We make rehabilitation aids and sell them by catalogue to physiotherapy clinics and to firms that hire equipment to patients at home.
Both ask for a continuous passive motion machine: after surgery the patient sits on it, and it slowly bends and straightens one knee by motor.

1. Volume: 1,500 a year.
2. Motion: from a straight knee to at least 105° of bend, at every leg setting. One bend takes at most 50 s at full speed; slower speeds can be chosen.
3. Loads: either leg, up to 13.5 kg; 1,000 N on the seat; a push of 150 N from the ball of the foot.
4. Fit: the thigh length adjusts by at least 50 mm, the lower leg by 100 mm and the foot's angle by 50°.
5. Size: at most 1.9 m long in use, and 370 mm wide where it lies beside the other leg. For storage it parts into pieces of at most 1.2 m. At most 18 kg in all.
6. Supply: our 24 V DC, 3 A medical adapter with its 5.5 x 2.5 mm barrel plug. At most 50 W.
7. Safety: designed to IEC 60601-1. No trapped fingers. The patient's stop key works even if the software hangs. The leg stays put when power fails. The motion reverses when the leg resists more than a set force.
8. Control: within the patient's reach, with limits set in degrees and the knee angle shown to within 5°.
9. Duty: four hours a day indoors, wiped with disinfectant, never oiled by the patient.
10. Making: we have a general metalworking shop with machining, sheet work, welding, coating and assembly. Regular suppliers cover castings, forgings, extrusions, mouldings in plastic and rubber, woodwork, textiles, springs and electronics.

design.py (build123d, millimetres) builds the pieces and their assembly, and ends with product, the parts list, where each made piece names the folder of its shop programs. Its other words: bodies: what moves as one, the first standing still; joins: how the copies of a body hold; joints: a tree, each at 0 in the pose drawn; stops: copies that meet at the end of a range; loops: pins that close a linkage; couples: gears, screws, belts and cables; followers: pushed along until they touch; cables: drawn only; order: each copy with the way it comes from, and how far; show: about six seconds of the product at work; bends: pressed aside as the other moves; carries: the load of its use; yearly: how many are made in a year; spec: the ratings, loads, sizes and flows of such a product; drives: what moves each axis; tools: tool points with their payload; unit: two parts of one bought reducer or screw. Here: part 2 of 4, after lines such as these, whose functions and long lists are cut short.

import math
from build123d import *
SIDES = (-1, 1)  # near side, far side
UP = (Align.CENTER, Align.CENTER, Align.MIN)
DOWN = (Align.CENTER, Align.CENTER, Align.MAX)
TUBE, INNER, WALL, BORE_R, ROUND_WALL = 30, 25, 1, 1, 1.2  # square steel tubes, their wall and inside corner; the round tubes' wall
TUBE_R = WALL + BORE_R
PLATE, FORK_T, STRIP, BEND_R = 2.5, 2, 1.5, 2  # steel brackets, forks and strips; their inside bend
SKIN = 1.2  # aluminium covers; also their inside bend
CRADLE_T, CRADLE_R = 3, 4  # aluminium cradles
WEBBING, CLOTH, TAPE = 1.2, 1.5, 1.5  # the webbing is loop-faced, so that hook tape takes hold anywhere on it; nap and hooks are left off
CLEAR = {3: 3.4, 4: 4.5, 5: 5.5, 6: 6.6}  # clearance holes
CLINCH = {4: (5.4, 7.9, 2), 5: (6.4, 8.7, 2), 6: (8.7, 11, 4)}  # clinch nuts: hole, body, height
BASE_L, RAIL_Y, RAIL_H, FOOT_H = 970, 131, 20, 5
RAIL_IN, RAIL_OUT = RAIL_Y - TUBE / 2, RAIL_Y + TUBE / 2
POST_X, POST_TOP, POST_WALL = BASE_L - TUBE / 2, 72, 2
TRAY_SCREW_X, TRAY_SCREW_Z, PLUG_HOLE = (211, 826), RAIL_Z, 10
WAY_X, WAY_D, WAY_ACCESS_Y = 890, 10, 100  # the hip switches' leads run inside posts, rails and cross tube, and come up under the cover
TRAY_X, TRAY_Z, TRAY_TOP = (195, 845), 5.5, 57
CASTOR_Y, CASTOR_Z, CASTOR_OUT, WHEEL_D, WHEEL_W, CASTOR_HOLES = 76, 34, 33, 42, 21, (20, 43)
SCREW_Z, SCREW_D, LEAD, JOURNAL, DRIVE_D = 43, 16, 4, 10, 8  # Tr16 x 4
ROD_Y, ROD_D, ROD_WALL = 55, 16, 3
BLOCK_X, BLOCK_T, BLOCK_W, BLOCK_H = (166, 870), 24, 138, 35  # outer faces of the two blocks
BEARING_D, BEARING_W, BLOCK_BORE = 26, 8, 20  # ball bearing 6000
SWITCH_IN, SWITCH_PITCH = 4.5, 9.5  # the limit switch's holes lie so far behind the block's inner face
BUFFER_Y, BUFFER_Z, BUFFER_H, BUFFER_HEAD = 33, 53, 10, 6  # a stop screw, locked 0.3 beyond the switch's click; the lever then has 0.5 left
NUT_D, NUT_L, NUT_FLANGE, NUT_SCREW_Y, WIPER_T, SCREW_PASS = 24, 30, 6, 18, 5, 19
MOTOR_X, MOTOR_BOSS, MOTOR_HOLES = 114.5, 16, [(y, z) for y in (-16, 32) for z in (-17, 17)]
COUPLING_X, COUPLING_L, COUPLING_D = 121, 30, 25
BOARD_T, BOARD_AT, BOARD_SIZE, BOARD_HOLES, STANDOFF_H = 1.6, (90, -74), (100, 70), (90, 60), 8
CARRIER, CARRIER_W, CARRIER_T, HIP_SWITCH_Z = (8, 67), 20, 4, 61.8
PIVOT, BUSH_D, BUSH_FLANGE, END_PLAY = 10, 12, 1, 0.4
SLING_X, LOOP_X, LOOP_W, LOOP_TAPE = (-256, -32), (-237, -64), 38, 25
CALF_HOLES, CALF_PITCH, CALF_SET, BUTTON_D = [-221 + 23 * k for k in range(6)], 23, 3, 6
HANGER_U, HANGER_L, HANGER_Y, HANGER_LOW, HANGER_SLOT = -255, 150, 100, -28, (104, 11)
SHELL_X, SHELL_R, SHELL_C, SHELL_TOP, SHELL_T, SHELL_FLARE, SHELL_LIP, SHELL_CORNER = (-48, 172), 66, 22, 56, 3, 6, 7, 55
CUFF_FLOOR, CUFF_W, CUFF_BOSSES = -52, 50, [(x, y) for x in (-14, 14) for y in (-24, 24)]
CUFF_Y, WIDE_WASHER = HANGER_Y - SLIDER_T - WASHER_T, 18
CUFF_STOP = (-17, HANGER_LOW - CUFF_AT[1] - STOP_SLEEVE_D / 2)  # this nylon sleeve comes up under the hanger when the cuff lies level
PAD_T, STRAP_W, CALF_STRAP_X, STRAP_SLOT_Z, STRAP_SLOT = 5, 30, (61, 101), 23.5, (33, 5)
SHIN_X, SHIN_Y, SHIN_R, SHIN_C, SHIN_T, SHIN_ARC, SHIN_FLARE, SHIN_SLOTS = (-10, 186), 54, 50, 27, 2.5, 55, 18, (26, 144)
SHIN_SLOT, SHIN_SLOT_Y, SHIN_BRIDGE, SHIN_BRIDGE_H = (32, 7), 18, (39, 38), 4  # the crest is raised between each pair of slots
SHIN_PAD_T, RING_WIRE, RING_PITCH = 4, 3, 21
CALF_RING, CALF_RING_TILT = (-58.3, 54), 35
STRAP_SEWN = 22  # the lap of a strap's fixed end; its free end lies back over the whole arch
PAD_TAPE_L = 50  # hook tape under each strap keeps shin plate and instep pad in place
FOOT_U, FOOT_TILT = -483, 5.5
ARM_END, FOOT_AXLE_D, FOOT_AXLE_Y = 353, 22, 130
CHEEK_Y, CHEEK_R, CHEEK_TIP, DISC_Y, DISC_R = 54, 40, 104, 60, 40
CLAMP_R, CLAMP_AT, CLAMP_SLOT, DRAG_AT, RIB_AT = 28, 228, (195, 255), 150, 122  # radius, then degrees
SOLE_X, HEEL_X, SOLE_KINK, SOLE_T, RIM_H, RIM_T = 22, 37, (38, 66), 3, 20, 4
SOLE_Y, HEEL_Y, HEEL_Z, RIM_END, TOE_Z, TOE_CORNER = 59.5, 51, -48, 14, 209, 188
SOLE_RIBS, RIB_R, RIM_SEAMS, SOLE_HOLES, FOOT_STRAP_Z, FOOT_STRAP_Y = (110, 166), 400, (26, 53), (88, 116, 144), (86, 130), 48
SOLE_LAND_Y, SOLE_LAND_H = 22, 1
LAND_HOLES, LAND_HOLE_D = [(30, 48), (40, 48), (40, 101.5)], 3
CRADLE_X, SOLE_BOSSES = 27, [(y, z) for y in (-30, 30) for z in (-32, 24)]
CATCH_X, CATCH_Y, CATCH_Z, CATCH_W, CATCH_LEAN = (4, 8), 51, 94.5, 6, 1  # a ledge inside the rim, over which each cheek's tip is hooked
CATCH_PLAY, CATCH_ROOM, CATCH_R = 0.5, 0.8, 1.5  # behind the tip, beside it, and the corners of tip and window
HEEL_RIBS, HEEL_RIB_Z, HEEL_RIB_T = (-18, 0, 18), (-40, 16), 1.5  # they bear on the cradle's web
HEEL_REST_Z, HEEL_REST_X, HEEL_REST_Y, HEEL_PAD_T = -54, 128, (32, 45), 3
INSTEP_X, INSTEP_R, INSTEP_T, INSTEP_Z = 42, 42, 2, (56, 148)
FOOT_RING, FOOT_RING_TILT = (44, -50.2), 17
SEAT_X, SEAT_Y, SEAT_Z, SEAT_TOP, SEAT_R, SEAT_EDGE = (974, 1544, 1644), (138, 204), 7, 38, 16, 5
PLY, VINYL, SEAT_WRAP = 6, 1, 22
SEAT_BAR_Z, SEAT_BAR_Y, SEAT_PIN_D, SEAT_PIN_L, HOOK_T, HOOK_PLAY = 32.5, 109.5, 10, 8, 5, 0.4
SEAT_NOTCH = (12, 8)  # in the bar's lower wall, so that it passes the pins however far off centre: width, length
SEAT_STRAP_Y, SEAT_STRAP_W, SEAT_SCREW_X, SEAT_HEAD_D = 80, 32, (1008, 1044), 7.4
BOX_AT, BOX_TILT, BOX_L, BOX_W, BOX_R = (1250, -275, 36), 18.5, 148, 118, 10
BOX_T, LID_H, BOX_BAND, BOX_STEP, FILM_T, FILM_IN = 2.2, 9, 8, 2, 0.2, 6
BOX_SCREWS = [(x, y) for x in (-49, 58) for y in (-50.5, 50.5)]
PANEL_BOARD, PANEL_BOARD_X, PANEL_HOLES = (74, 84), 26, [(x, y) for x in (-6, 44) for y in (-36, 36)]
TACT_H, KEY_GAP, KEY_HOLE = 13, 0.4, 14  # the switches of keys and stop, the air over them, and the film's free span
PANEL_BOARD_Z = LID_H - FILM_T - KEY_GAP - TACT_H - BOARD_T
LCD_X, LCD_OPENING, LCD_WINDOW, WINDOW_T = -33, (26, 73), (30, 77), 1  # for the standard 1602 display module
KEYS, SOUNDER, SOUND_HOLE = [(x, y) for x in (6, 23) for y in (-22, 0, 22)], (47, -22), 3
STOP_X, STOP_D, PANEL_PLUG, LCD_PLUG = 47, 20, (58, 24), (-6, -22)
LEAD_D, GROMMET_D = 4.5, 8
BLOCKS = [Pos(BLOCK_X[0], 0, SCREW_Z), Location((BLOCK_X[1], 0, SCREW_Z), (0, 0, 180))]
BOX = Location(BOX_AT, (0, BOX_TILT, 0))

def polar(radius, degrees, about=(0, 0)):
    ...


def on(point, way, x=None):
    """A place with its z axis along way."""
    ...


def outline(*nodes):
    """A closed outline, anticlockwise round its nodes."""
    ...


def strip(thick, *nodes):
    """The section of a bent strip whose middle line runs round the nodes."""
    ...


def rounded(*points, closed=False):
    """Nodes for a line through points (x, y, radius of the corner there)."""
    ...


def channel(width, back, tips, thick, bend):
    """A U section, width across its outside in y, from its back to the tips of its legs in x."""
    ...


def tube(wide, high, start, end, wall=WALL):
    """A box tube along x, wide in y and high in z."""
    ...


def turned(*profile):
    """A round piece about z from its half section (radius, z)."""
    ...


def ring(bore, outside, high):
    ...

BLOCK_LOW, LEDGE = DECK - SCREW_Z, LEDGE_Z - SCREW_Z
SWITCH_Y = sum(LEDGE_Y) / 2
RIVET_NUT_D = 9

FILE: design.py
def make_cuff_cradle():
    y, z, r = CUFF_Y - CRADLE_T / 2, CUFF_FLOOR - CRADLE_T / 2, CRADLE_R + CRADLE_T / 2
    half = [(52, z, r), (y, -34, r), (y, 14, 0)]
    with BuildPart() as cradle:
        with BuildSketch(Plane.YZ):
            add(strip(CRADLE_T, *rounded(*[(-a, b, c) for a, b, c in half[::-1]], *half)))
        extrude(amount=CUFF_W / 2, both=True)
        fillet(cradle.edges().filter_by(Axis.Y).group_by(Axis.Z)[-1], 14)
        with Locations(on((0, 0, 0), (0, 1, 0))):
            Hole(CLEAR[6] / 2)
        with Locations(on((CUFF_STOP[0], 0, CUFF_STOP[1]), (0, 1, 0))):
            Hole(CLINCH[5][0] / 2)
        with Locations(*[(x, y, CUFF_FLOOR) for x, y in CUFF_BOSSES]):
            Hole(2)
    return cradle.part


def trough_line(radius, top):
    """Nodes of the cuff's section at that radius: a round bottom and two flared sides."""
    y = radius / math.cos(math.radians(SHELL_FLARE)) + (top - SHELL_C) * math.tan(math.radians(SHELL_FLARE))
    return [(-y, top, 0), (0, SHELL_C, radius), (y, top, 0)]


def trough(radius):
    with BuildPart() as solid:
        with BuildSketch(Plane.YZ.offset(SHELL_X[0] - 40)):
            add(outline(*trough_line(radius, SHELL_TOP + 40)))
        extrude(amount=SHELL_X[1] - SHELL_X[0] + 80)
    return solid.part


def shell_side(inset):
    """The shell as seen from the side; its ends lean for draft."""
    x0, x1, top, low = SHELL_X[0] + inset, SHELL_X[1] - inset, SHELL_TOP - inset, CUFF_FLOOR - 20
    with BuildPart() as solid:
        with BuildSketch(Plane.XZ):
            add(outline(*rounded((x0 - 2, low, 0), (x1 + 2, low, 0), (x1 - 1, top, SHELL_CORNER - inset), (x0 + 1, top, SHELL_CORNER - inset))))
        extrude(amount=HANGER_Y, both=True)
    return solid.part


def shell_envelope():
    """All that lies inside the shell's outer faces: wall, lip and bosses."""
    with BuildPart() as body:
        add(trough(SHELL_R + SHELL_T + SHELL_LIP))
        add(shell_side(SHELL_T), mode=Mode.SUBTRACT)
        add(trough(SHELL_R + SHELL_T))
        with Locations(*[(x, y, CUFF_FLOOR) for x, y in CUFF_BOSSES]):
            Cone(3.6, 3.9, 16, align=UP)
            Cone(1.45, 1.35, 8.5, align=UP, mode=Mode.SUBTRACT)
    return body.part


def strap_slot(side, x):
    with BuildPart() as slot:
        with BuildSketch(Plane.XZ):
            with Locations((x, STRAP_SLOT_Z)):
                RectangleRounded(*STRAP_SLOT, 1.5)
        extrude(amount=-side * 2 * HANGER_Y)
    return slot.part


def make_calf_shell():
    with BuildPart() as shell:
        add(shell_envelope())
        add(shell_side(0), mode=Mode.INTERSECT)
        add(trough(SHELL_R), mode=Mode.SUBTRACT)
        add([strap_slot(s, x) for s in SIDES for x in CALF_STRAP_X], mode=Mode.SUBTRACT)
    return shell.part


def make_calf_liner():
    x0, x1, top, r = SHELL_X[0] + 9, SHELL_X[1] + 3, SHELL_TOP + 3, SHELL_CORNER - 3
    line = trough_line(SHELL_R - PAD_T / 2, top)
    with BuildPart() as liner:
        with BuildSketch(Plane.YZ.offset(x0)):
            add(strip(PAD_T, *line))
        extrude(amount=x1 - x0)
        for s in SIDES:
            side = Plane(Location((0, s * line[2][0], top), (90 - s * SHELL_FLARE, 0, 0)))
            with BuildSketch(side):
                with Locations(((x0 + x1) / 2, 0)):
                    Rectangle(x1 - x0, r, align=(Align.CENTER, Align.MAX))
                    RectangleRounded(x1 - x0, 3 * r, r, align=(Align.CENTER, Align.MAX), mode=Mode.SUBTRACT)
                with Locations(*[(x, STRAP_SLOT_Z - top) for x in CALF_STRAP_X]):
                    RectangleRounded(*STRAP_SLOT, 1.5)
            extrude(amount=2 * PAD_T, both=True, mode=Mode.SUBTRACT)
    return liner.part


def shin_line(inset, tip):
    """Nodes of the shin plate's section, so far under its outer face: an arch between two wings."""
    small, straight = 8, 4
    y, z = polar(straight, -SHIN_ARC, polar(SHIN_R + small, 90 - SHIN_ARC, (0, SHIN_C)))
    return [(tip, z - small - inset, 0), (y, z, -small - inset), (0, SHIN_C, SHIN_R - inset), (-y, z, -small - inset), (-tip, z - small - inset, 0)]


def shin_bridges(inset):
    deep = 8
    with BuildPart() as bridges:
        with BuildSketch(Plane.XY.offset(SHIN_C + SHIN_R - deep)):
            with Locations(*[(x, 0) for x in SHIN_SLOTS]):
                RectangleRounded(*[size - 2 * inset for size in SHIN_BRIDGE], 3 - inset / 2)
        extrude(amount=deep + SHIN_BRIDGE_H + 1, taper=2)
        with Locations(on((SHIN_X[0], 0, SHIN_C + SHIN_BRIDGE_H), (1, 0, 0))):
            Cylinder(SHIN_R - inset, SHIN_X[1] - SHIN_X[0], align=UP, mode=Mode.INTERSECT)
    return bridges.part


def shin_body(inset):
    """What lies under the shin plate's face; both ends flare upward."""
    tip, low, x0, x1 = SHIN_Y + 10, SHIN_C - 8, SHIN_X[0] + SHIN_FLARE, SHIN_X[1] - SHIN_FLARE
    section = outline(*shin_line(inset, tip), (-tip, low, 0), (tip, low, 0))
    with BuildPart() as body:
        with BuildSketch(Plane.YZ.offset(x0)):
            add(section)
        extrude(amount=x1 - x0)
        for s, x in zip(SIDES, (x0, x1)):
            with BuildSketch(Plane.YZ.offset(x)):
                add(section)
            revolve(axis=Axis((x, 0, SHIN_C + SHIN_R + 30), (0, -s, 0)), revolution_arc=55)
        add(shin_bridges(inset))
    return body.part


def shin_plan():
    with BuildPart() as plan:
        with BuildSketch():
            with Locations((sum(SHIN_X) / 2, 0)):
                RectangleRounded(SHIN_X[1] - SHIN_X[0], 2 * SHIN_Y, 9)
            with Locations(*[(x, s * SHIN_SLOT_Y) for x in SHIN_SLOTS for s in SIDES]):
                RectangleRounded(*SHIN_SLOT, 1.5, mode=Mode.SUBTRACT)
        extrude(amount=3 * SHIN_R)
    return plan.part


def make_shin_plate():
    with BuildPart() as plate:
        add(shin_body(0))
        add(shin_plan(), mode=Mode.INTERSECT)
        add(shin_body(SHIN_T), mode=Mode.SUBTRACT)
    return plate.part


def make_shin_liner():
    with BuildPart() as liner:
        with BuildSketch(Plane.YZ.offset(SHIN_X[0] + 3)):
            add(strip(SHIN_PAD_T, *shin_line(SHIN_T + SHIN_PAD_T / 2, SHIN_Y + 2.5)))
        extrude(amount=SHIN_X[1] - SHIN_X[0] + 1)
    return liner.part


RING_WRAP, LAP, CLOSED = RING_WIRE / 2 + WEBBING / 2, WEBBING + 0.1, WEBBING + TAPE  # from one layer of a strap to the next: where it is sewn, and over its hook tab
CALF_STRAP_Y = RING_WRAP - CALF_RING[0]


def calf_arch(lift, sense):
    """Nodes of a strap's run from the shin plate's crest to the shell's far side, so far over its first layer."""
    return [(0, SHIN_C, sense * (SHIN_R + TAPE + WEBBING / 2 + lift)), (CALF_STRAP_Y - 4, 48, sense * (4 + lift))]


def make_calf_strap():
    """From the ring's lower bar through the slots, under the shell, over the shin plate, and back on itself through the ring; its 115 mm tail lets out to a calf 140 deep."""
    r, y = 2, CALF_STRAP_Y
    under, upper = SHELL_R + SHELL_T + WEBBING / 2, polar(RING_PITCH, CALF_RING_TILT, CALF_RING)
    out = math.sqrt((under - r) ** 2 + 3**2 - (STRAP_SLOT_Z - r - SHELL_C) ** 2)
    with BuildPart() as strap:
        with BuildSketch(Plane.YZ):
            add(strip(WEBBING, (LAP - y, CALF_RING[1] - STRAP_SEWN, 0), (*CALF_RING, RING_WRAP), (-y - r, STRAP_SLOT_Z + r, -r), (-out - 0.4, STRAP_SLOT_Z - r, r),
                      (0, SHELL_C, under), (out + 0.4, STRAP_SLOT_Z - r, r), (y + r, STRAP_SLOT_Z + r, -r), *calf_arch(0, 1)[::-1], (*upper, -RING_WRAP), *calf_arch(CLOSED, -1)))
        extrude(amount=STRAP_W / 2, both=True)
    return strap.part


# ---------------------------------------------------------------- foot unit

ARM_START, BUTTON_AT, STUB_Y = 5.5, CALF_HOLES[CALF_SET] - FOOT_U, (DISC_Y + PLATE, RAIL_Y + INNER / 2)


def make_foot_arm():
    with BuildPart() as arm:
        add(tube(INNER, INNER, ARM_START, ARM_END))
        with Locations(on((0, 0, 0), (0, 1, 0))):
            Hole(INNER / 2)  # coped to the round stub
        with Locations((BUTTON_AT, 0, 0)):
            Cylinder((BUTTON_D + 0.3) / 2, INNER, align=UP, mode=Mode.SUBTRACT)
    return arm.part


def make_foot_stub():
    return ring(INNER - 2 * ROUND_WALL, INNER, STUB_Y[1] - STUB_Y[0])


def make_foot_axle():
    return ring(FOOT_AXLE_D - 2 * ROUND_WALL, FOOT_AXLE_D, 2 * FOOT_AXLE_Y)


AXLE_HOLE, DRAG = FOOT_AXLE_D + 0.6, polar(CLAMP_R, DRAG_AT)


def make_tilt_disc():
    with BuildPart() as disc:
        with BuildSketch():
            Circle(DISC_R)
            with Locations((24, 0)):
                Rectangle(DISC_R, 2 * DISC_R, align=(Align.MIN, Align.CENTER), mode=Mode.SUBTRACT)
            fillet(vertices().group_by(Axis.X)[-1], 10)
            Circle(AXLE_HOLE / 2, mode=Mode.SUBTRACT)
            SlotArc(Edge.make_circle(CLAMP_R, start_angle=CLAMP_SLOT[0], end_angle=CLAMP_SLOT[1]), CLEAR[6], mode=Mode.SUBTRACT)
            with Locations(DRAG):
                Circle(CLEAR[6] / 2, mode=Mode.SUBTRACT)
        extrude(amount=PLATE)
    return disc.part


def make_disc_rib():
    with BuildPart() as rib:
        with BuildSketch():
            Polygon((INNER / 2, 0), (DISC_R - 2, 0), (DISC_R - 2, 3), (INNER / 2 + 3, 40), (INNER / 2, 40), align=None)
        extrude(amount=PLATE / 2, both=True)
    return rib.part


CLAMP = polar(CLAMP_R, CLAMP_AT - FOOT_TILT)


def make_friction_plate():
    with BuildPart() as plate:
        with BuildSketch():
            Circle(CHEEK_R - 2)
            with Locations((16, 0)):
                Rectangle(CHEEK_R, 2 * CHEEK_R, align=(Align.MIN, Align.CENTER), mode=Mode.SUBTRACT)
            with Locations((0, 32)):
                Rectangle(2 * CHEEK_R, CHEEK_R, align=(Align.CENTER, Align.MIN), mode=Mode.SUBTRACT)
            Circle(AXLE_HOLE / 2, mode=Mode.SUBTRACT)
            with Locations(CLAMP):
                Circle(CLEAR[6] / 2, mode=Mode.SUBTRACT)
        extrude(amount=DISC_Y - CHEEK_Y)
    return plate.part


def heel_rest_plan(start, inset=0):
    neck, wide = HEEL_REST_Y[0] - inset, HEEL_REST_Y[1] - inset
    half = [(start, -neck, 0), (92, -neck, 20), (110, -wide, 10), (HEEL_REST_X - inset, -wide, 12 - inset)]
    return outline(*rounded(*half, *[(x, -y, r) for x, y, r in half[::-1]]))


def make_foot_cradle():
    fold, web_top, web_low = CRADLE_X - CRADLE_T - CRADLE_R, SOLE_KINK[0] - 2, -CHEEK_R - 2
    rest_bend, back = CRADLE_X + CRADLE_R, SOLE_X - SOLE_T - SOLE_LAND_H  # the cheeks' tips bear the sole's back, and hold it by its ledges when the straps pull
    hook, step = CATCH_X[1] + CATCH_PLAY, CATCH_Z - CATCH_W / 2 - 2
    with BuildPart() as cradle:
        with BuildSketch():
            add(channel(2 * CHEEK_Y, CRADLE_X, -CHEEK_R - 1, CRADLE_T, CRADLE_R))
        extrude(amount=CHEEK_TIP + 5, both=True)
        with BuildSketch(Plane.XZ):
            add(outline((CRADLE_X, web_low, 0), (CRADLE_X, web_top, 0), (fold - 3, web_top, 0), (back, SOLE_KINK[1] + 4, 0), (back - CATCH_R, CHEEK_TIP - CATCH_R, CATCH_R),
                        (hook + CATCH_R, CHEEK_TIP - CATCH_R, CATCH_R), (hook - CATCH_R, step + CATCH_R, -CATCH_R), (-0.5, step - CATCH_R, CATCH_R), (0, 0, CHEEK_R), (fold - 3, web_low, 0)))
            Circle(AXLE_HOLE / 2, mode=Mode.SUBTRACT)
            with Locations(CLAMP):
                Circle(CLINCH[6][0] / 2, mode=Mode.SUBTRACT)
            with Locations(polar(CLAMP_R, DRAG_AT - FOOT_TILT)):
                Circle(3, mode=Mode.SUBTRACT)  # it hangs by these to be coated
        extrude(amount=CHEEK_Y, both=True, mode=Mode.INTERSECT)
        with BuildSketch(Plane.XZ):  # the web runs on and folds forward as the heel rest
            x, z = CRADLE_X - CRADLE_T / 2, HEEL_REST_Z - CRADLE_T / 2
            add(strip(CRADLE_T, *rounded((x, web_low, 0), (x, z, CRADLE_R + CRADLE_T / 2), (rest_bend + 1, z, 0))))
        extrude(amount=HEEL_REST_Y[0], both=True)
        with BuildSketch(Plane.XY.offset(HEEL_REST_Z)):
            add(heel_rest_plan(rest_bend + 1))
        extrude(amount=-CRADLE_T)
        with Locations(*[on((CRADLE_X, y, z), (1, 0, 0)) for y, z in SOLE_BOSSES]):
            Hole(2, CRADLE_T + 1)
    return cradle.part


def make_heel_pad():
    with BuildPart() as pad:
        with BuildSketch():
            add(heel_rest_plan(HEEL_X + 2))
        extrude(amount=HEEL_PAD_T)
    return pad.part


def behind_sole(depth):
    """All that lies more than depth behind the sole, which steps forward at the heel."""
    slant = math.atan2(HEEL_X - SOLE_X, SOLE_KINK[1] - SOLE_KINK[0])
    drop = depth * math.tan(slant / 2)
    with BuildPart() as solid:
        with BuildSketch(Plane.XZ):
            add(outline(*rounded((-80, -120, 0), (HEEL_X - depth, -120, 0), (HEEL_X - depth, SOLE_KINK[0] - drop, 30 - depth), (SOLE_X - depth, SOLE_KINK[1] - drop, 10 + depth),
                                 (SOLE_X - depth, 280, 0), (-80, 280, 0))))
        extrude(amount=2 * SOLE_Y, both=True)
    return solid.part


def sole_plan(inset, low, heel=None):
    y, crown = SOLE_Y - inset, 76
    corner = (SOLE_Y - 8, TOE_CORNER - 8, 8 - inset)
    toe = [corner, (0, TOE_Z - crown, crown - inset), (-corner[0], *corner[1:])]
    if not heel:
        return outline((y, low, 0), *toe, (-y, low, 0))
    return outline((heel - 12, low + 12, 12), (heel, RIM_END, 0), (y, RIM_END, 0), *toe, (-y, RIM_END, 0), (-heel, RIM_END, 0), (12 - heel, low + 12, 12))


def foot_envelope():
    outer = CHEEK_Y + CATCH_ROOM
    with BuildPart() as body:
        with BuildSketch(Plane.YZ):
            add(sole_plan(0, HEEL_Z, HEEL_Y))
        extrude(amount=HEEL_X + 3, taper=1)
        add(behind_sole(0), mode=Mode.INTERSECT)
        with BuildSketch(Plane.YZ.offset(SOLE_X - 2 * SOLE_T)):
            with Locations(*[(s * FOOT_STRAP_Y, z) for s in SIDES for z in FOOT_STRAP_Z]):
                RectangleRounded(*STRAP_SLOT[::-1], 1.5)
        extrude(amount=3 * SOLE_T, mode=Mode.SUBTRACT)
        with BuildSketch(Plane.YZ.offset(CATCH_X[1])):  # a window in the side of each lower slot, through which the mould forms the ledge
            with Locations(*[(s * (FOOT_STRAP_Y + outer) / 2, CATCH_Z) for s in SIDES]):
                RectangleRounded(outer - FOOT_STRAP_Y, CATCH_W + 2 * (CATCH_LEAN + CATCH_R), CATCH_R)
        extrude(amount=SOLE_X, taper=-1, mode=Mode.SUBTRACT)
        for s in SIDES:  # two seams cross the rim beside the heel, and lean with its draft
            with BuildSketch(Plane(Location((0, s * SOLE_Y, 0), (0, 0, -s)) * Plane.YZ.location)):
                with Locations(*[(0, z) for z in RIM_SEAMS]):
                    Rectangle(1, 1, rotation=45)
            extrude(amount=HEEL_X + 3, mode=Mode.SUBTRACT)
    return body.part


def side_pin(side, z):
    """A countersunk hole in the rim."""
    with BuildPart() as pin:
        with Locations(on((SOLE_X - RIM_H / 2, side * SOLE_Y, z), (0, side, 0))):
            add(turned((0, -RIM_T - 0.6), (2.5, -RIM_T - 0.6), (2.6, -2.2), (5, 0), (5, 60), (0, 60)))
    return pin.part


def sole_lands():
    """Raised lands on the sole's back: two from the cradle's web to the tips of its cheeks, and two that keep the upper strap as high as the lower."""
    low = SOLE_KINK[0] + 2
    with BuildPart() as lands:
        with BuildSketch(Plane.YZ):
            with Locations(*[(s * (SOLE_LAND_Y + SOLE_Y), (low + CHEEK_TIP) / 2) for s in SIDES]):
                RectangleRounded(2 * SOLE_Y, CHEEK_TIP - low, 6)
            with Locations(*[(s * (SOLE_LAND_Y + SOLE_Y), FOOT_STRAP_Z[1]) for s in SIDES]):
                RectangleRounded(2 * SOLE_Y, STRAP_SLOT[0] + 3, 6)
            with Locations(*[(s * y, z) for s in SIDES for y, z in LAND_HOLES]):
                Circle(LAND_HOLE_D / 2, mode=Mode.SUBTRACT)
        extrude(amount=HEEL_X + 3)
        add(behind_sole(SOLE_T + SOLE_LAND_H), mode=Mode.SUBTRACT)
    return lands.part


def sole_catch(side):
    """A block against the rim; the window leaves its back as the ledge."""
    with BuildPart() as catch:
        for x, lean in ((CATCH_X[0], 0), (SOLE_X, CATCH_LEAN)):
            with BuildSketch(Plane.YZ.offset(x)):
                with Locations((side * SOLE_Y, CATCH_Z)):
                    Rectangle(2 * (SOLE_Y - CATCH_Y + lean), CATCH_W + 2 * lean)
        loft(ruled=True)
    return catch.part


def heel_ribs():
    """They take the heel's push straight to the cradle's web."""
    with BuildPart() as ribs:
        with BuildSketch(Plane.YZ.offset(CRADLE_X)):
            with Locations(*[(y, sum(HEEL_RIB_Z) / 2) for y in HEEL_RIBS]):
                SlotOverall(HEEL_RIB_Z[1] - HEEL_RIB_Z[0], HEEL_RIB_T, rotation=90)
        extrude(amount=HEEL_X - CRADLE_X, taper=-1)
    return ribs.part


def foot_hollow():
    """The room behind the sole, between rim, ribs, lands, ledges and bosses."""
    with BuildPart() as hollow:
        with BuildSketch(Plane.YZ):
            add(sole_plan(RIM_T, HEEL_Z - 10))
        extrude(amount=HEEL_X + 3, taper=1)
        add(behind_sole(SOLE_T), mode=Mode.INTERSECT)
        fillet([edge for edge in hollow.edges().filter_by(Axis.Y, reverse=True) if edge.bounding_box().min.X > SOLE_X - SOLE_T - 0.01], 1.2)  # the rim's root
        for z in SOLE_RIBS:
            with BuildSketch(Plane.XZ):
                Polygon((SOLE_X, z - 1), (SOLE_X, z + 1), (4, z + 0.7), (4, z - 0.7), align=None)
            revolve(axis=Axis((0, 0, z - RIB_R), (1, 0, 0)), mode=Mode.SUBTRACT)  # the ribs arch toward the toes
        add(sole_lands(), mode=Mode.SUBTRACT)
        add([heel_ribs(), *[sole_catch(s) for s in SIDES]], mode=Mode.SUBTRACT)
        with Locations(*[on((CRADLE_X, y, z), (1, 0, 0)) for y, z in SOLE_BOSSES]):
            Cone(3.5, 3.7, HEEL_X - CRADLE_X, align=UP, mode=Mode.SUBTRACT)
            Cone(1.45, 1.35, 7.8, align=UP)
    return hollow.part


def make_foot_plate():
    with BuildPart() as plate:
        add(foot_envelope())
        add(behind_sole(RIM_H), mode=Mode.SUBTRACT)
        add(foot_hollow(), mode=Mode.SUBTRACT)
        add([side_pin(s, z) for s in SIDES for z in SOLE_HOLES], mode=Mode.SUBTRACT)
    return plate.part


def make_sole_pad():
    with BuildPart() as pad:
        with BuildSketch():
            add(sole_plan(1, SOLE_KINK[1] + 3))
            with Locations(*[(s * (FOOT_STRAP_Y + 17), z) for s in SIDES for z in FOOT_STRAP_Z]):
                RectangleRounded(40, STRAP_SLOT[0] + 3, 3, mode=Mode.SUBTRACT)
        extrude(amount=PAD_T)
    return pad.part


def make_instep_pad():
    r = INSTEP_R - INSTEP_T / 2
    tip = polar(14, -152, polar(r, -62, (INSTEP_X, 0)))
    with BuildPart() as pad:
        with BuildSketch(Plane.XY.offset(INSTEP_Z[0])):
            add(strip(INSTEP_T, (*tip, 0), (INSTEP_X, 0, r), (tip[0], -tip[1], 0)))
        extrude(amount=INSTEP_Z[1] - INSTEP_Z[0])
        fillet([e for e in pad.edges() if abs(e.length - INSTEP_T) < 0.01], 10)
    return pad.part


def instep_arch(lift, sense):
    """Nodes of a strap's run from the instep pad's crest to the sole's far side, so far over its first layer."""
    return [(INSTEP_X, 0, sense * (INSTEP_R + TAPE + WEBBING / 2 + lift)), (INSTEP_X + 2, FOOT_STRAP_Y - 8, sense * (8 + lift))]


def foot_tail(lift):
    return [*instep_arch(lift, 1), (INSTEP_X - 10, FOOT_STRAP_Y + lift, 0)]


def make_foot_strap():
    """From the ring's lower bar behind the sole, over the instep pad, and back on itself through the ring; its 130 mm tail lets out to an instep 80 high and 105 wide."""
    r, back, y = 2, SOLE_X - SOLE_T - SOLE_LAND_H - WEBBING / 2, FOOT_STRAP_Y
    lower = (FOOT_RING[0], -y - RING_WRAP)
    upper = polar(RING_PITCH, FOOT_RING_TILT, lower)
    with BuildPart() as strap:
        with BuildSketch():
            add(strip(WEBBING, (lower[0] - STRAP_SEWN + 2, -y - LAP, 0), (*lower, RING_WRAP), (back + r, r - y, -r), (back + r, y - r, -r), *instep_arch(0, -1)[::-1], (*upper, RING_WRAP), *foot_tail(CLOSED)))
        extrude(amount=STRAP_W / 2, both=True)
    return strap.part


# ---------------------------------------------------------------- seat

def seat_plan(inset):
    (x0, x1, x2), (y0, y1) = SEAT_X, SEAT_Y
    slant = math.atan2(y1 - y0, x1 - x0)
    half = [(x0 + inset, inset / math.cos(slant) - inset * math.tan(slant) - y0, max(SEAT_R - inset, 2)), (x1 + inset * math.tan(slant / 2), inset - y1, 100 - inset), (x2 - inset, inset - y1, max(SEAT_R - inset, 2))]
    return outline(*rounded(*half, *[(x, -y, r) for x, y, r in half[::-1]]))


SEAT_SCREWS = [(x, s * SEAT_STRAP_Y) for s in SIDES for x in SEAT_SCREW_X]
TEE_NUT_HOLE = 5.5


def make_seat_board():
    with BuildPart() as board:
        with BuildSketch():
            add(seat_plan(VINYL))
            with Locations(*SEAT_SCREWS):
                Circle(TEE_NUT_HOLE / 2, mode=Mode.SUBTRACT)
        extrude(amount=PLY)
    return board.part


FOAM_T = SEAT_TOP - VINYL - SEAT_Z - PLY


def make_seat_foam():
    with BuildPart() as foam:
        with BuildSketch():
            add(seat_plan(VINYL))
        extrude(amount=FOAM_T)
    return foam.part


def seat_block(inset):
    with BuildPart() as block:
        with BuildSketch(Plane.XY.offset(SEAT_Z - VINYL + inset)):
            add(seat_plan(inset))
        extrude(amount=SEAT_TOP - SEAT_Z + VINYL - 2 * inset)
        fillet(block.edges().group_by(Axis.Z)[-1], SEAT_EDGE - inset)
    return block.part


def make_seat_cover():
    with BuildPart() as cover:
        add(seat_block(0))
        add(seat_block(VINYL), mode=Mode.SUBTRACT)
        with BuildSketch():  # it wraps under the board's edge
            add(seat_plan(SEAT_WRAP))
        extrude(amount=SEAT_Z + 1, mode=Mode.SUBTRACT)
    return cover.part


def make_seat_bar():
    with BuildPart() as bar:
        add(tube(INNER, INNER, -SEAT_BAR_Y, SEAT_BAR_Y))
        with BuildSketch():
            with GridLocations(2 * SEAT_BAR_Y, 0, 2, 1):
                SlotOverall(2 * SEAT_NOTCH[1], SEAT_NOTCH[0])
        extrude(amount=-INNER, mode=Mode.SUBTRACT)
    return bar.part


def make_seat_hook():
    """Closes the bar's end and drops over the post's pin."""
    with BuildPart() as hook:
        with BuildSketch():
            RectangleRounded(INNER, INNER, TUBE_R)
            with Locations((0, -INNER / 2 - HOOK_PLAY)):
                SlotCenterToCenter(INNER, SEAT_PIN_D + 2 * HOOK_PLAY, rotation=90, mode=Mode.SUBTRACT)
            chamfer(vertices().group_by(Axis.Y)[0].sort_by(Axis.X)[1:3], 2)  # leads the pin in
        extrude(amount=HOOK_T)
    return hook.part


def make_seat_strap():
    x, z = POST_X + INNER / 2 + PLATE / 2, SEAT_Z - VINYL - PLATE / 2
    with BuildPart() as strap:
        with BuildSketch(Plane.XZ):
            add(strip(PLATE, *rounded((x, SEAT_BAR_Z + 7, 0), (x, z, BEND_R + PLATE / 2), (SEAT_SCREW_X[1] + 10, z, 0))))
        extrude(amount=SEAT_STRAP_W / 2, both=True)
        with Locations(*[on((x, 0, z - PLATE / 2), (0, 0, -1)) for x in SEAT_SCREW_X]):
            CounterSinkHole(CLEAR[4] / 2, SEAT_HEAD_D / 2, PLATE, 90)
    return strap.part


# ---------------------------------------------------------------- controller

def box_plan(inset, z, lean=0):
    """The controller's outline at height z, so far inside its band; lean draws in its high end."""
    with BuildSketch(Plane.XY.offset(z)) as plan:
        with Locations((lean / 2, 0)):
            RectangleRounded(BOX_L - 2 * inset - lean, BOX_W - 2 * inset, BOX_R - inset)
    return plan.sketch


def box_floor(lift=0):
    return Plane(BOX.inverse() * Pos(0, 0, lift))


def box_body(inset):
    """The base as a solid, so far under its skin: a band at the parting, and a wedge that stands on the floor."""
    deep = 70
    lean = deep * math.tan(math.radians(BOX_TILT))
    with BuildPart() as body:
        loft([box_plan(inset + BOX_STEP, -2), box_plan(inset + BOX_STEP + 1.5, -2 - deep, lean)], ruled=True)
        loft([box_plan(inset, 0), box_plan(inset + 0.2, inset - BOX_BAND)], ruled=True)
        split(bisect_by=box_floor(inset))
        fillet(body.faces().sort_by(Axis(box_floor().origin, box_floor().z_dir))[0].edges(), 3.2 - inset)
    return body.part


POST_SEAT = -3  # the case screws' heads bear here


def box_screw_wells():
    with BuildPart() as wells:
        with Locations(*[(x, y, POST_SEAT) for x, y in BOX_SCREWS]):
            Cone(3.9, 3.2, 70, align=DOWN)
    return wells.part


def make_controller_base():
    with BuildPart() as room:
        add(box_body(BOX_T))
        with Locations(*[(x, y, 0) for x, y in BOX_SCREWS]):
            Cone(5.5, 4.8, 73, align=DOWN, mode=Mode.SUBTRACT)
    with BuildPart() as base:
        add(box_body(0))
        add(room.part, mode=Mode.SUBTRACT)
        add(box_screw_wells(), mode=Mode.SUBTRACT)
        with Locations(*[(x, y, 0) for x, y in BOX_SCREWS]):
            Hole(1.6, 4)
        with Locations(on((BOX_L / 2, 0, 0), (1, 0, 0))):
            Hole(GROMMET_D / 2, BOX_T + 1)
    return base.part


def window_plan(play, z):
    with BuildSketch(Plane.XY.offset(z)) as plan:
        with Locations((LCD_X, 0)):
            RectangleRounded(*[size + 2 * play for size in LCD_WINDOW], 2 + play)
    return plan.sketch


def lid_body():
    with BuildPart() as body:
        loft([box_plan(0, 0), box_plan(0.3, LID_H)], ruled=True)
        fillet(body.edges().group_by(Axis.Z)[-1], 3.5)
        extrude(box_plan(FILM_IN - 0.2, LID_H), amount=-FILM_T, mode=Mode.SUBTRACT)  # the film lies flush
        extrude(window_plan(0.2, LID_H), amount=-WINDOW_T, mode=Mode.SUBTRACT)
    return body.part


LID_UNDER, LID_RIBS = LID_H - FILM_T - BOX_T, (-30, 5, 40)

def make_controller_lid():
    board_top = PANEL_BOARD_Z + BOARD_T
    with BuildPart() as room:
        loft([box_plan(BOX_T, 0), box_plan(BOX_T + 0.2, LID_UNDER)], ruled=True)
        fillet(room.edges().group_by(Axis.Z)[-1], 1.2)
    with BuildPart() as lid:
        add(lid_body())
        add(room.part, mode=Mode.SUBTRACT)
        for places, low in ((BOX_SCREWS, 0), (PANEL_HOLES, board_top)):
            with Locations(*[(x, y, low) for x, y in places]):
                Cone(2.8, 3, LID_UNDER - low, align=UP)
                Cone(1.2, 1.1, LID_UNDER - low + 0.7, align=UP, mode=Mode.SUBTRACT)
        with Locations(*[(x, y, LCD_Z) for x, y in LCD_POSTS]):
            Cone(2.2, 2.35, LID_UNDER - LCD_Z, align=UP)
            Cone(0.9, 0.8, LID_UNDER - LCD_Z, align=UP, mode=Mode.SUBTRACT)
        wall = BOX_W / 2 - BOX_T
        for x, s in [(x, s) for x in LID_RIBS for s in SIDES]:  # ribs whose tips locate it in the base
            with BuildSketch(Plane.YZ.offset(x)):
                Polygon(*[(s * y, z) for y, z in ((wall - 3.5, -2), (wall - 0.3, -2), (wall - 0.15, 0), (wall + 0.5, 0), (wall + 0.5, LID_UNDER + 0.2), (wall - 4, LID_UNDER + 0.2))][::s], align=None)
            extrude(amount=0.6, both=True)
        with BuildSketch(Plane.XY.offset(LID_UNDER)):
            with Locations((LCD_X, 0)):
                RectangleRounded(*LCD_OPENING, 1)
            with Locations(SOUNDER):
                Circle(SOUND_HOLE / 2)
            with Locations(*KEYS):
                Circle(KEY_HOLE / 2)
            with Locations((STOP_X, 0)):
                Circle(STOP_D / 2 + 0.25)
        extrude(amount=BOX_T, mode=Mode.SUBTRACT)
        with Locations(on((BOX_L / 2, 0, 0), (1, 0, 0))):
            Hole(GROMMET_D / 2, BOX_T + 1)
    return lid.part


def make_panel_film():
    with BuildPart() as film:
        extrude(box_plan(FILM_IN, 0), amount=FILM_T)
        with Locations((STOP_X, 0, 0)):
            Hole(STOP_D / 2 + 0.25)
        with Locations(SOUNDER):
            Hole(SOUND_HOLE / 2)
        extrude(window_plan(0.2, 0), amount=FILM_T, mode=Mode.SUBTRACT)
    return film.part


def make_display_window():
    with BuildPart() as window:
        extrude(window_plan(0, 0), amount=WINDOW_T)
    return window.part


KEY_SKIRT, KEY_H, KEY_WEB = LID_UNDER - PANEL_BOARD_Z - BOARD_T, 15.5, 0.6
KEY_OUTSIDE = [(14.5, 0), (14.2, KEY_SKIRT), (STOP_D / 2, KEY_SKIRT), (STOP_D / 2 - 0.1, KEY_H - 0.8), (STOP_D / 2 - 1, KEY_H), (0, KEY_H)]
KEY_INSIDE = [(0, TACT_H + KEY_GAP), (8.2, TACT_H + KEY_GAP), (8.4, KEY_SKIRT - KEY_WEB), (13, KEY_SKIRT - KEY_WEB), (13.3, 0)]


def make_stop_key():
    """A silicone cap over the stop switch; its skirt stands on the board, and a thin web springs it back."""
    return turned(*KEY_OUTSIDE, *KEY_INSIDE)


def make_panel_board():
    with BuildPart() as board:
        with BuildSketch():
            with Locations((PANEL_BOARD_X, 0)):
                RectangleRounded(*PANEL_BOARD, 2)
            with Locations(*PANEL_HOLES):
                Circle(3.2 / 2, mode=Mode.SUBTRACT)
        extrude(amount=BOARD_T)
    return board.part


# ---------------------------------------------------------------- bought parts

def shank(d, length):
    return [(d / 2, 0), (d / 2, 0.11 * d - length), (0.39 * d, -length), (0, -length)]


def socket_screw(profile, key, top, depth):
    with BuildPart() as screw:
        add(turned(*profile))
        with BuildSketch(Plane.XY.offset(top)):
            RegularPolygon(key / 2, 6, major_radius=False)
        extrude(amount=-depth, mode=Mode.SUBTRACT)
    return screw.part


def make_cap_screw(d, length):  # ISO 4762
    r, key = {4: (3.5, 3), 5: (4.25, 4), 6: (5, 5)}[d]
    return socket_screw([(0, d), (0.9 * r, d), (r, 0.9 * d), (r, 0), *shank(d, length)], key, d, 0.55 * d)


def make_button_screw(d, length):  # ISO 7380
    r, k, key = {4: (3.8, 2.2, 2.5), 5: (4.75, 2.75, 3)}[d]
    return socket_screw([(0, k), (0.48 * r, k), (0.9 * r, 0.4 * k), (r, 0.15 * k), (r, 0), *shank(d, length)], key, k, 0.6 * k)


def make_flange_screw(length):  # ISO 7380-2, M6
    return socket_screw([(0, 3.3), (2.5, 3.3), (4.4, 2.2), (5, 1.2), (6.8, 1.2), (6.8, 0), *shank(6, length)], 4, 3.3, 2)


def make_sunk_screw(length):  # DIN 965, M4
    with BuildPart() as screw:
        add(turned((0, 0), (SEAT_HEAD_D / 2, 0), (2, 2 - SEAT_HEAD_D / 2), *shank(4, length)[1:]))
        with Locations(Location(), Rot(0, 0, 90)):
            Box(4, 0.8, 1.5, align=DOWN, mode=Mode.SUBTRACT)
    return screw.part


def make_set_screw(d, length):  # ISO 4026
    return socket_screw([(0, 0), *shank(d, length)], d / 2, 0, 0.5 * d)


def make_pan_screw(d, length, pointed=False):  # ISO 7045, or a tapping screw
    r, k = {2: (2, 1.6), 2.2: (2.1, 1.8), 2.9: (2.75, 2.4), 3: (2.8, 2.4), 3.5: (3.3, 2.9)}[d]
    tip = [(d / 2, 0), (d / 2, 0.8 * d - length), (0.1 * d, -length), (0, -length)] if pointed else shank(d, length)
    with BuildPart() as screw:
        add(turned((0, k), (0.6 * r, k), (r, 0.45 * k), (r, 0), *tip))
        with Locations(Pos(0, 0, k), Location((0, 0, k), (0, 0, 90))):
            Box(r, 0.2 * d, 0.6 * k, align=DOWN, mode=Mode.SUBTRACT)
    return screw.part


def hexagon(flats, high):
    corner = flats / math.sqrt(3)
    with BuildPart() as head:
        with BuildSketch():
            RegularPolygon(corner, 6)
        extrude(amount=high)
        add(turned((0, 0), (flats / 2 - 0.05, 0), (corner + 0.05, 0.065 * flats), (corner + 0.05, high - 0.065 * flats), (flats / 2 - 0.05, high), (0, high)), mode=Mode.INTERSECT)
    return head.part


def make_hex_bolt(length):  # ISO 4017, M6
    with BuildPart() as bolt:
        add(hexagon(10, 4))
        add(turned((0, 0), *shank(6, length)))
    return bolt.part


def make_nut(d, flats, high, collar=0):
    with BuildPart() as nut:
        add(hexagon(flats, high))
        if collar:
            add(turned((0, high), (0.47 * flats, high), (0.4 * flats, high + collar), (0, high + collar)))
        Hole(d / 2)
    return nut.part


def make_shoulder_screw(length):  # ISO 7379, 10 x M8
    return socket_screw([(0, length + 7), (7.3, length + 7), (8, length + 6.3), (8, length), (4.99, length), (4.99, 0), (3.1, 0), (3.1, -2.8), (4, -2.8), (4, -12.2), (3.2, -13), (0, -13)], 5, length + 7, 4.2)


def make_flanged_bush(shaft, length):
    r = shaft / 2
    return turned((r + 0.02, BUSH_FLANGE), (r + 4, BUSH_FLANGE), (r + 4, 0), (r + 1, 0), (r + 1, 1.8 - length), (r + 0.7, 1 - length), (r + 0.02, 1 - length))


def make_tape(wide, *nodes):
    """A length of hook tape, as it lies along those nodes."""
    with BuildPart() as tape:
        with BuildSketch():
            add(strip(TAPE, *nodes))
        extrude(amount=wide / 2, both=True)
    return tape.part


def make_pad_tape(radius):
    """Hook tape on a round back, about its middle on the x axis."""
    turn = math.degrees(PAD_TAPE_L / (radius + TAPE / 2))
    with BuildPart() as tape:
        with BuildSketch(Plane.XZ.rotated((0, 0, -turn / 2))):
            with Locations((radius + TAPE / 2, 0)):
                Rectangle(TAPE, STRAP_W)
        revolve(axis=Axis.Z, revolution_arc=turn)
    return tape.part


def make_loop_tape():
    with BuildPart() as tape:
        Box(LOOP_W, LOOP_TAPE, TAPE, align=UP)
    return tape.part


def make_cable_bush(panel):
    r = WAY_D / 2
    return turned((r - 1.5, 1), (r - 1, 1.5), (r + 1, 1.5), (r + 1.5, 0.8), (r + 1.5, 0), (r - 0.05, 0), (r - 0.05, -panel), (r + 0.3, -panel - 0.5), (r - 0.5, -5), (r - 1.1, -5), (r - 1.1, -panel), (r - 1.5, 0))


def make_buffer():
    """An M6 stop screw whose hexagon head has a cap of hard polyurethane."""
    with BuildPart() as buffer:
        add(make_hex_bolt(16))
        add(turned((0, 4), (4.75, 4), (4.75, BUFFER_HEAD - 0.5), (4.25, BUFFER_HEAD), (0, BUFFER_HEAD)))
    return buffer.part


def make_clinch_nut(d):
    hole, body, high = CLINCH[d]
    return turned((d / 2, high), (body / 2, high), (body / 2, 0), (hole / 2, 0), (hole / 2, -0.9), (d / 2, -0.9))


def make_rivet_nut():
    r, head = RIVET_NUT_D / 2, (TUBE - INNER) / 2 - WALL
    return turned((3.6, head), (6.5, head), (6.5, 0), (r, 0), (r, -13.5), (3, -13.5), (3, -7), (3.6, -7))


def make_rubber_foot(d, high):
    return turned((0, 0), (d / 2, 0), (0.42 * d, -high), (0, -high))


def make_hole_plug():
    r = PLUG_HOLE / 2
    return turned((0, 1.5), (r, 1.3), (r + 1.5, 0.8), (r + 1.5, 0), (r - 0.05, 0), (r - 0.05, -WALL), (r + 0.3, -3.8), (r - 0.5, -9), (r - 1.1, -9), (r - 1.1, 0), (0, 0))


def make_tube_plug():
    r = INNER / 2 - ROUND_WALL
    ribs = [corner for z in (-2, -5, -8, -11) for corner in ((r - 1.2, z), (r + 0.2, z), (r - 0.2, z - 0.9), (r - 1.2, z - 0.9))]  # the tube bends them over
    return turned((0, 2.5), (r, 2.5), (INNER / 2, 1.2), (INNER / 2, 0), (r - 1.2, 0), *ribs, (r - 1.2, -13), (r - 2.6, -13), (r - 2.6, 0), (0, 0))


def make_snap_button():
    z = INNER / 2 - WALL - 0.25
    with BuildPart() as clip:
        with BuildSketch(Plane.XZ):
            add(strip(0.5, *rounded((5, z, 0), (-5, z, 2), (-37, 2.4, 1.8), (-37, -2.4, 1.8), (-5, -z, 2), (5, -z, 0))))
        extrude(amount=4, both=True)
        add(turned((0, z), (BUTTON_D / 2, z), (BUTTON_D / 2, TUBE / 2 + 0.3), (BUTTON_D / 4, TUBE / 2 + 1.5), (0, TUBE / 2 + 1.5)))
    return clip.part


def make_strap_ring():
    """A welded wire ring; its lower bar lies along z."""
    with BuildPart() as wire:
        with BuildLine(Plane.XZ):
            half = STRAP_W / 2 + 3.5
            FilletPolyline((0, -half), (RING_PITCH, -half), (RING_PITCH, half), (0, half), radius=3, close=True)
        with BuildSketch():
            Circle(RING_WIRE / 2)
        sweep()
    return wire.part


def make_castor_fork():
    with BuildPart() as castor:
        with BuildSketch():
            RectangleRounded(CASTOR_HOLES[0] + 10, CASTOR_HOLES[1] + 9, 3)
            with GridLocations(*CASTOR_HOLES, 2, 2):
                Circle(CLEAR[4] / 2, mode=Mode.SUBTRACT)
        extrude(amount=2)
        for s in SIDES:
            with BuildSketch(Plane.YZ.offset(s * (WHEEL_W / 2 + 1.75))):
                add(outline((-18, 2, 0), (18, 2, 0), (18, 8, 0), (0, CASTOR_OUT, 7), (-18, 8, 0)))
            extrude(amount=0.75, both=True)
        with Locations(on((0, 0, CASTOR_OUT), (1, 0, 0))):
            Cylinder(2.5, WHEEL_W + 7)
    return castor.part


def make_castor_wheel():
    with BuildPart() as wheel:
        Cylinder(WHEEL_D / 2, WHEEL_W)
        fillet(wheel.edges().filter_by(GeomType.CIRCLE), 8)
        Hole(2.55)
    return wheel.part


JACK_PIN = 2.45  # centre pin
JACK_MOUTH = 6.3  # opening for the plug
JACK_FLANGE = 13.8  # flange diameter
JACK_FLANGE_H = 2  # flange height
JACK_NECK = 12  # major diameter of the neck's thread
JACK_FLATS = 11  # across the neck's two flats
JACK_LEN = 14  # neck length behind the panel's front
JACK_DEEP = 10  # depth that the plug enters
JACK_PANEL = 2
JACK_NUT = 14  # nut, across flats
JACK_NUT_H = 4.3  # nut height
JACK_TAGS = [[0, 0], [0, -4], [0, 4]]  # solder tags, as [x, y]: centre pin, sleeve, switch
JACK_TAG = [2.2, 0.4, 4.5]  # tag: width, thickness, length


def make_jack_body():
    with BuildPart() as body:
        Cylinder(JACK_NECK / 2, JACK_LEN, align=(Align.CENTER, Align.CENTER, Align.MAX))
        Box(JACK_NECK, JACK_FLATS, 2 * JACK_LEN, mode=Mode.INTERSECT)  # two flats keep it from turning
        Cylinder(JACK_FLANGE / 2, JACK_FLANGE_H, align=(Align.CENTER, Align.CENTER, Align.MIN))
        chamfer(body.edges().group_by(Axis.Z)[-1], 0.5)
        with Locations((0, 0, JACK_FLANGE_H)):
            Cylinder(JACK_MOUTH / 2, JACK_DEEP, align=(Align.CENTER, Align.CENTER, Align.MAX), mode=Mode.SUBTRACT)
    return body.part


def make_jack_metal():
    wide, thick, long = JACK_TAG
    with BuildPart() as metal:
        with Locations((0, 0, JACK_FLANGE_H - JACK_DEEP)):
            Cylinder(JACK_PIN / 2, JACK_DEEP - 1, align=(Align.CENTER, Align.CENTER, Align.MIN))
        fillet(metal.edges().group_by(Axis.Z)[-1], 0.3 * JACK_PIN)
        for x, y in JACK_TAGS:
            with Locations((x, y, -JACK_LEN - long / 2)):
                Box(wide, thick, long)
            with Locations(Location((x, y, -JACK_LEN - 0.65 * long), (90, 0, 0))):
                Cylinder(0.28 * wide, 2, mode=Mode.SUBTRACT)  # wire eye
    return metal.part


def make_jack_nut():
    with BuildPart() as nut:
        with BuildSketch(Plane.XY.offset(-JACK_PANEL)):
            RegularPolygon(JACK_NUT / 2, 6, major_radius=False, rotation=30)
            Circle(JACK_NECK / 2 + 0.02, mode=Mode.SUBTRACT)
        extrude(amount=-JACK_NUT_H)
    return nut.part


def make_controller_socket():
    """A panel socket with an M12 x 1 neck."""
    return turned((4, 2), (6.4, 2), (6.9, 1.5), (6.9, 0), (6, 0), (6, -14), (4, -14), (4, -18), (0, -18), (0, -8), (4, -8))


def make_lead_plug():
    """A tapered boot behind a hexagon collar."""
    with BuildPart() as plug:
        add(turned((0, -7), (4, -7), (4, 2), (8, 2), (8, 9), (7, 11), (4, 35), (0, 35)))
        with BuildSketch(Plane.XY.offset(2)):
            RegularPolygon(19 / 2, 6, major_radius=False)
        extrude(amount=5)
    return plug.part


def make_grommet():
    r = GROMMET_D / 2
    return turned((LEAD_D / 2, 9), (3.2, 9), (r + 1, 0.1), (r, 0.1), (r, -BOX_T - 0.3), (r + 1, -BOX_T - 0.3), (r + 1, -BOX_T - 2), (LEAD_D / 2, -BOX_T - 2))


LCD_W = 80  # width of the board
LCD_H = 36  # height of the board
LCD_PCB = 1.6  # thickness of the board
LCD_HX = 75  # screw holes, apart along x
LCD_HY = 31  # screw holes, apart along y
LCD_HOLE = 2.5  # screw hole
LCD_BEZEL_W = 71.3  # metal frame, width
LCD_BEZEL_H = 24.3  # metal frame, height
LCD_FRONT = 7.6  # metal frame's face over the board
LCD_VIEW_W = 64.5  # viewing area, width
LCD_VIEW_H = 16  # viewing area, height
LCD_COLS = 16  # characters in a line (1: one field of dots)
LCD_LINES = 2  # lines (1: one field of dots)
LCD_CELL_W = 2.95  # width of a character, or of the field of dots
LCD_CELL_H = 5.55  # height of a character, or of the field of dots
LCD_STEP_X = 3.55  # character to character
LCD_STEP_Y = 5.95  # line to line
LCD_PINS = 16  # holes in the pin row, 2.54 apart
LCD_PIN_X = -32.0  # pin 1, from the middle
LCD_PIN_Y = 15.5  # pin row, from the middle
LCD_BACK = 10.5  # depth behind the board's front face


def make_lcd_board():
    with BuildPart() as board:
        with Locations((0, 0, -LCD_PCB / 2)):
            Box(LCD_W, LCD_H, LCD_PCB)
        with GridLocations(LCD_HX, LCD_HY, 2, 2):
            Hole(LCD_HOLE / 2)
        with Locations(*[(LCD_PIN_X + 2.54 * i, LCD_PIN_Y, 0) for i in range(LCD_PINS)]):
            Hole(0.5)
    return board.part


def make_lcd_bezel():
    with BuildPart() as bezel:
        with Locations((0, 0, LCD_FRONT / 2)):
            Box(LCD_BEZEL_W, LCD_BEZEL_H, LCD_FRONT)
        with Locations((0, 0, LCD_FRONT / 2 - 0.25)):
            Box(LCD_BEZEL_W - 1, LCD_BEZEL_H - 1, LCD_FRONT - 0.5, mode=Mode.SUBTRACT)
        with Locations((0, 0, LCD_FRONT)):
            Box(LCD_VIEW_W, LCD_VIEW_H, 2, mode=Mode.SUBTRACT)
    return bezel.part


def make_lcd_screen():
    with BuildPart() as screen:
        with Locations((0, 0, LCD_FRONT / 2 - 0.25)):
            Box(LCD_BEZEL_W - 1, LCD_BEZEL_H - 1, LCD_FRONT - 0.5)  # the glass and the light guide behind it
        with Locations((0, 0, LCD_FRONT - 0.5)):
            with GridLocations(LCD_STEP_X, LCD_STEP_Y, LCD_COLS, LCD_LINES):
                Box(LCD_CELL_W, LCD_CELL_H, 0.5)
    return screen.part


def make_lcd_backpack():
    x, y, back = LCD_PIN_X + 19.05, LCD_PIN_Y - 7.7, -LCD_PCB - 2.5
    with BuildPart() as backpack:
        with Locations((x, LCD_PIN_Y, -LCD_PCB - 1.25)):
            Box(40.6, 2.5, 2.5)  # the pin header's strip
        with Locations(*[(LCD_PIN_X + 2.54 * i, LCD_PIN_Y, -3.4) for i in range(LCD_PINS)]):
            Box(0.6, 0.6, 8.2)
        with Locations((x, y, back - 0.8)):
            Box(41.5, 19, 1.6)
        with Locations((x + 7, y - 1, back - 1.6 - (LCD_BACK - LCD_PCB - 4.1) / 2)):
            Box(6.5, 6.5, LCD_BACK - LCD_PCB - 4.1)  # contrast trimmer
        with Locations((x + 7, y - 1, -LCD_BACK)):
            Cylinder(1.8, 0.8, mode=Mode.SUBTRACT)
        with Locations((x - 6, y - 1, back - 2.8)):
            Box(7.5, 10.3, 2.4)
        with Locations((x - 18.5, y, back - 2.85), (x + 19, y - 3, back - 2.85)):
            Box(2.5, 10.16, 2.5)
        with Locations(*[(x - 24, y + 2.54 * (i - 1.5), back - 2.85) for i in range(4)]):
            Box(9, 0.6, 0.6)  # ground, supply, data, clock
    return backpack.part


LCD_Z = LID_H - WINDOW_T - 0.4 - LCD_FRONT  # the module lies across the lid, just under its window
LCD_POSTS = [(LCD_X + a * LCD_HY / 2, b * LCD_HX / 2) for a in SIDES for b in SIDES]
LCD_LEAD = [(LCD_X - 7.8 + 2.54 * (k - 1.5), -41.5, LCD_Z - 7) for k in range(4)]  # the tips of the backpack's four pins


def make_tee_nut():
    return turned((2, 1.1), (7.5, 1.1), (7.5, 0), (2.65, 0), (2.65, -6.9), (2, -6.9))


def make_cable_clip():
    with BuildPart() as clip:
        Box(16, 16, 7, align=UP)
        with BuildSketch(Plane.YZ):
            with Locations((0, 3.5)):
                Circle(2)
                Rectangle(2, 4, align=(Align.CENTER, Align.MIN))
            with Locations((-6, 5.5), (6, 5.5)):
                Rectangle(5, 8, align=(Align.CENTER, Align.CENTER))
        extrude(amount=8, both=True, mode=Mode.SUBTRACT)
    return clip.part


# The lead screw, along x, is sold cut to length with its ends machined
FIXED_AT = BLOCK_X[0] + 2 * BEARING_W
FLOAT_AT = BLOCK_X[1] - 2 * BEARING_W + 2
THREAD_X = (BLOCK_X[0] + BLOCK_T + 2, BLOCK_X[1] - BLOCK_T - 2)
SPACER_L, LOCK_END, DRIVE_END = 4, BLOCK_X[0] - 14, BLOCK_X[0] - 28


def make_lead_screw():
    j, groove = JOURNAL / 2, FLOAT_AT + BEARING_W
    with BuildPart() as screw:
        add(turned((0, DRIVE_END), (3.5, DRIVE_END), (DRIVE_D / 2, DRIVE_END + 0.5), (DRIVE_D / 2, LOCK_END), (j, LOCK_END), (j, FIXED_AT), (7, FIXED_AT), (7, THREAD_X[0]), (SCREW_D / 2, THREAD_X[0]),
                   (SCREW_D / 2, THREAD_X[1]), (7, THREAD_X[1]), (7, FLOAT_AT), (j, FLOAT_AT), (j, groove), (4.8, groove), (4.8, groove + 1.1), (j, groove + 1.1), (j, groove + 3), (j - 0.5, groove + 3.5), (0, groove + 3.5)))
        with Locations((0, DRIVE_D / 2 - 1, DRIVE_END)):
            Box(DRIVE_D, 2, 12, align=(Align.CENTER, Align.MIN, Align.MIN), mode=Mode.SUBTRACT)
    return screw.part


def make_guide_shaft():
    r, length = ROD_D / 2, BLOCK_X[1] - BLOCK_X[0]
    return turned((r - ROD_WALL, 0), (r - 0.5, 0), (r, 0.5), (r, length - 0.5), (r - 0.5, length), (r - ROD_WALL, length))


def make_lead_nut():
    with BuildPart() as nut:
        Cylinder(NUT_D / 2, NUT_L, align=DOWN)
        with BuildSketch():
            Circle(NUT_SCREW_Y + 5.5)
            Rectangle(50, 28, mode=Mode.INTERSECT)
            with GridLocations(2 * NUT_SCREW_Y, 0, 2, 1):
                Circle(CLEAR[5] / 2, mode=Mode.SUBTRACT)
        extrude(amount=NUT_FLANGE)
        Hole(SCREW_D / 2)
    return nut.part


def make_circlip():
    with BuildPart() as clip:
        with BuildSketch():
            with Locations((0, 0.35)):
                Circle(6.3)
            with Locations((0, -6)):
                RectangleRounded(8.4, 3.4, 1)
            Circle(4.8, mode=Mode.SUBTRACT)
            Rectangle(2.4, 10, align=(Align.CENTER, Align.MAX), mode=Mode.SUBTRACT)
        extrude(amount=1)
    return clip.part


COUPLING_SCREWS = (6.5, COUPLING_L - 6.5)


def make_coupling():
    with BuildPart() as coupling:
        r = COUPLING_D / 2
        add(turned((DRIVE_D / 2, 0), (r, 0), (r, 11), (r - 1, 11), (r - 1, COUPLING_L - 11), (r, COUPLING_L - 11), (r, COUPLING_L), (DRIVE_D / 2, COUPLING_L)))
        with Locations(*[on((0, 0, z), (0, 1, 0)) for z in COUPLING_SCREWS]):
            Cylinder(2, r, align=UP, mode=Mode.SUBTRACT)
    return coupling.part


MOTOR_CAN, MOTOR_END = (-22, 19), 126  # the motor's axis, from the output shaft's foot; the encoder's end


def make_gear_motor():
    """Its output shaft points along x; the motor lies across, toward the far side."""
    with BuildPart() as motor:
        with BuildSketch(Plane.YZ):
            with Locations((9, 8)):
                RectangleRounded(66, 66, 8)
        extrude(amount=-44)
        with Locations(on((0, 0, 0), (1, 0, 0))):
            Cylinder(MOTOR_BOSS / 2, 2, align=UP)
            Cylinder(DRIVE_D / 2 + 0.02, 50, mode=Mode.SUBTRACT)
        with Locations(on((MOTOR_CAN[0], 42, MOTOR_CAN[1]), (0, 1, 0))):
            add(turned((0, 0), (21, 0), (21, 68), (19, 70), (18, 70), (18, MOTOR_END - 42), (0, MOTOR_END - 42)))
        with Locations(*[on((0, y, z), (1, 0, 0)) for y, z in MOTOR_HOLES]):
            Cylinder(2, 8, align=DOWN, mode=Mode.SUBTRACT)
    return motor.part


def make_motor_shaft():
    with BuildPart() as shaft:
        add(turned((0, -25), (DRIVE_D / 2, -25), (DRIVE_D / 2, 19), (DRIVE_D / 2 - 0.5, 19.5), (0, 19.5)))
        with Locations((0, DRIVE_D / 2 - 1, 7.5)):
            Box(DRIVE_D, 2, 12, align=(Align.CENTER, Align.MIN, Align.MIN), mode=Mode.SUBTRACT)
    return shaft.part


SWITCH_T, SWITCH_HINGE = 6.4, (-8.6, 7.6)


def make_limit_switch():
    with BuildPart() as case:
        with Locations((0, 2, 0)):
            Box(19.8, 9.8, SWITCH_T, align=UP)
        with Locations((*SWITCH_HINGE, SWITCH_T / 2)):
            Cylinder(1.2, SWITCH_T)
            Cylinder(1.25, 3.8, mode=Mode.SUBTRACT)
            Cylinder(0.4, SWITCH_T)
        with Locations(*[(x, -6.1, SWITCH_T / 2) for x in (-8, 0.8, 8)]):
            Box(0.5, 6.4, 3.2)
        with GridLocations(SWITCH_PITCH, 0, 2, 1):
            Hole(2.35 / 2)
    return case.part


def make_switch_lever():
    with BuildPart() as lever:
        with Locations(Location((*SWITCH_HINGE, SWITCH_T / 2), (0, 0, 12.5))):
            Cylinder(0.7, 3.6)
            with Locations((8, 0, 0)):
                Box(16, 0.3, 3.6)
            with Locations((15.5, 1, 0)):
                Box(1, 2, 3.6)
            with Locations((16, 3.4, 0)):
                Cylinder(2.4, 3.6)
            Cylinder(0.42, 3.6, mode=Mode.SUBTRACT)
    return lever.part


# ---------------------------------------------------------------- places

X, Y, Z = Vector(1, 0, 0), Vector(0, 1, 0), Vector(0, 0, 1)
ALONG_X = on((0, 0, 0), X, Y)  # z along x, y up
FLAT_ON_SIDE = on((0, 0, 0), -Y, X)  # a flat piece stood up, as seen from the near side
SCREW = Pos(0, 0, SCREW_Z) * ALONG_X
SWITCHES = [block * Location((BLOCK_T - SWITCH_IN, -SWITCH_Y, LEDGE), (0, 0, -90)) for block in BLOCKS]
HIP_SWITCH_Y = RAIL_IN + POST_WALL + CARRIER_T + SWITCH_T / 2
HIP_SWITCHES = [on((POST_X, s * HIP_SWITCH_Y - SWITCH_T / 2, HIP_SWITCH_Z), Y, -X) for s in SIDES]
CASTORS = [on((0, s * CASTOR_Y, CASTOR_Z), -X, Y) for s in SIDES]
CLIPS = [(x, -78, TRAY_Z + SKIN) for x in (260, 520, 780)]


def outward(frame, x, y, z=0):
    """Places on both sides of a link, their z axes pointing away from its middle."""
    return [frame * on((x, s * y, z), s * Y, X) for s in SIDES]


def inward(frame, x, y, z=0):
    return [frame * on((x, s * y, z), -s * Y, X) for s in SIDES]
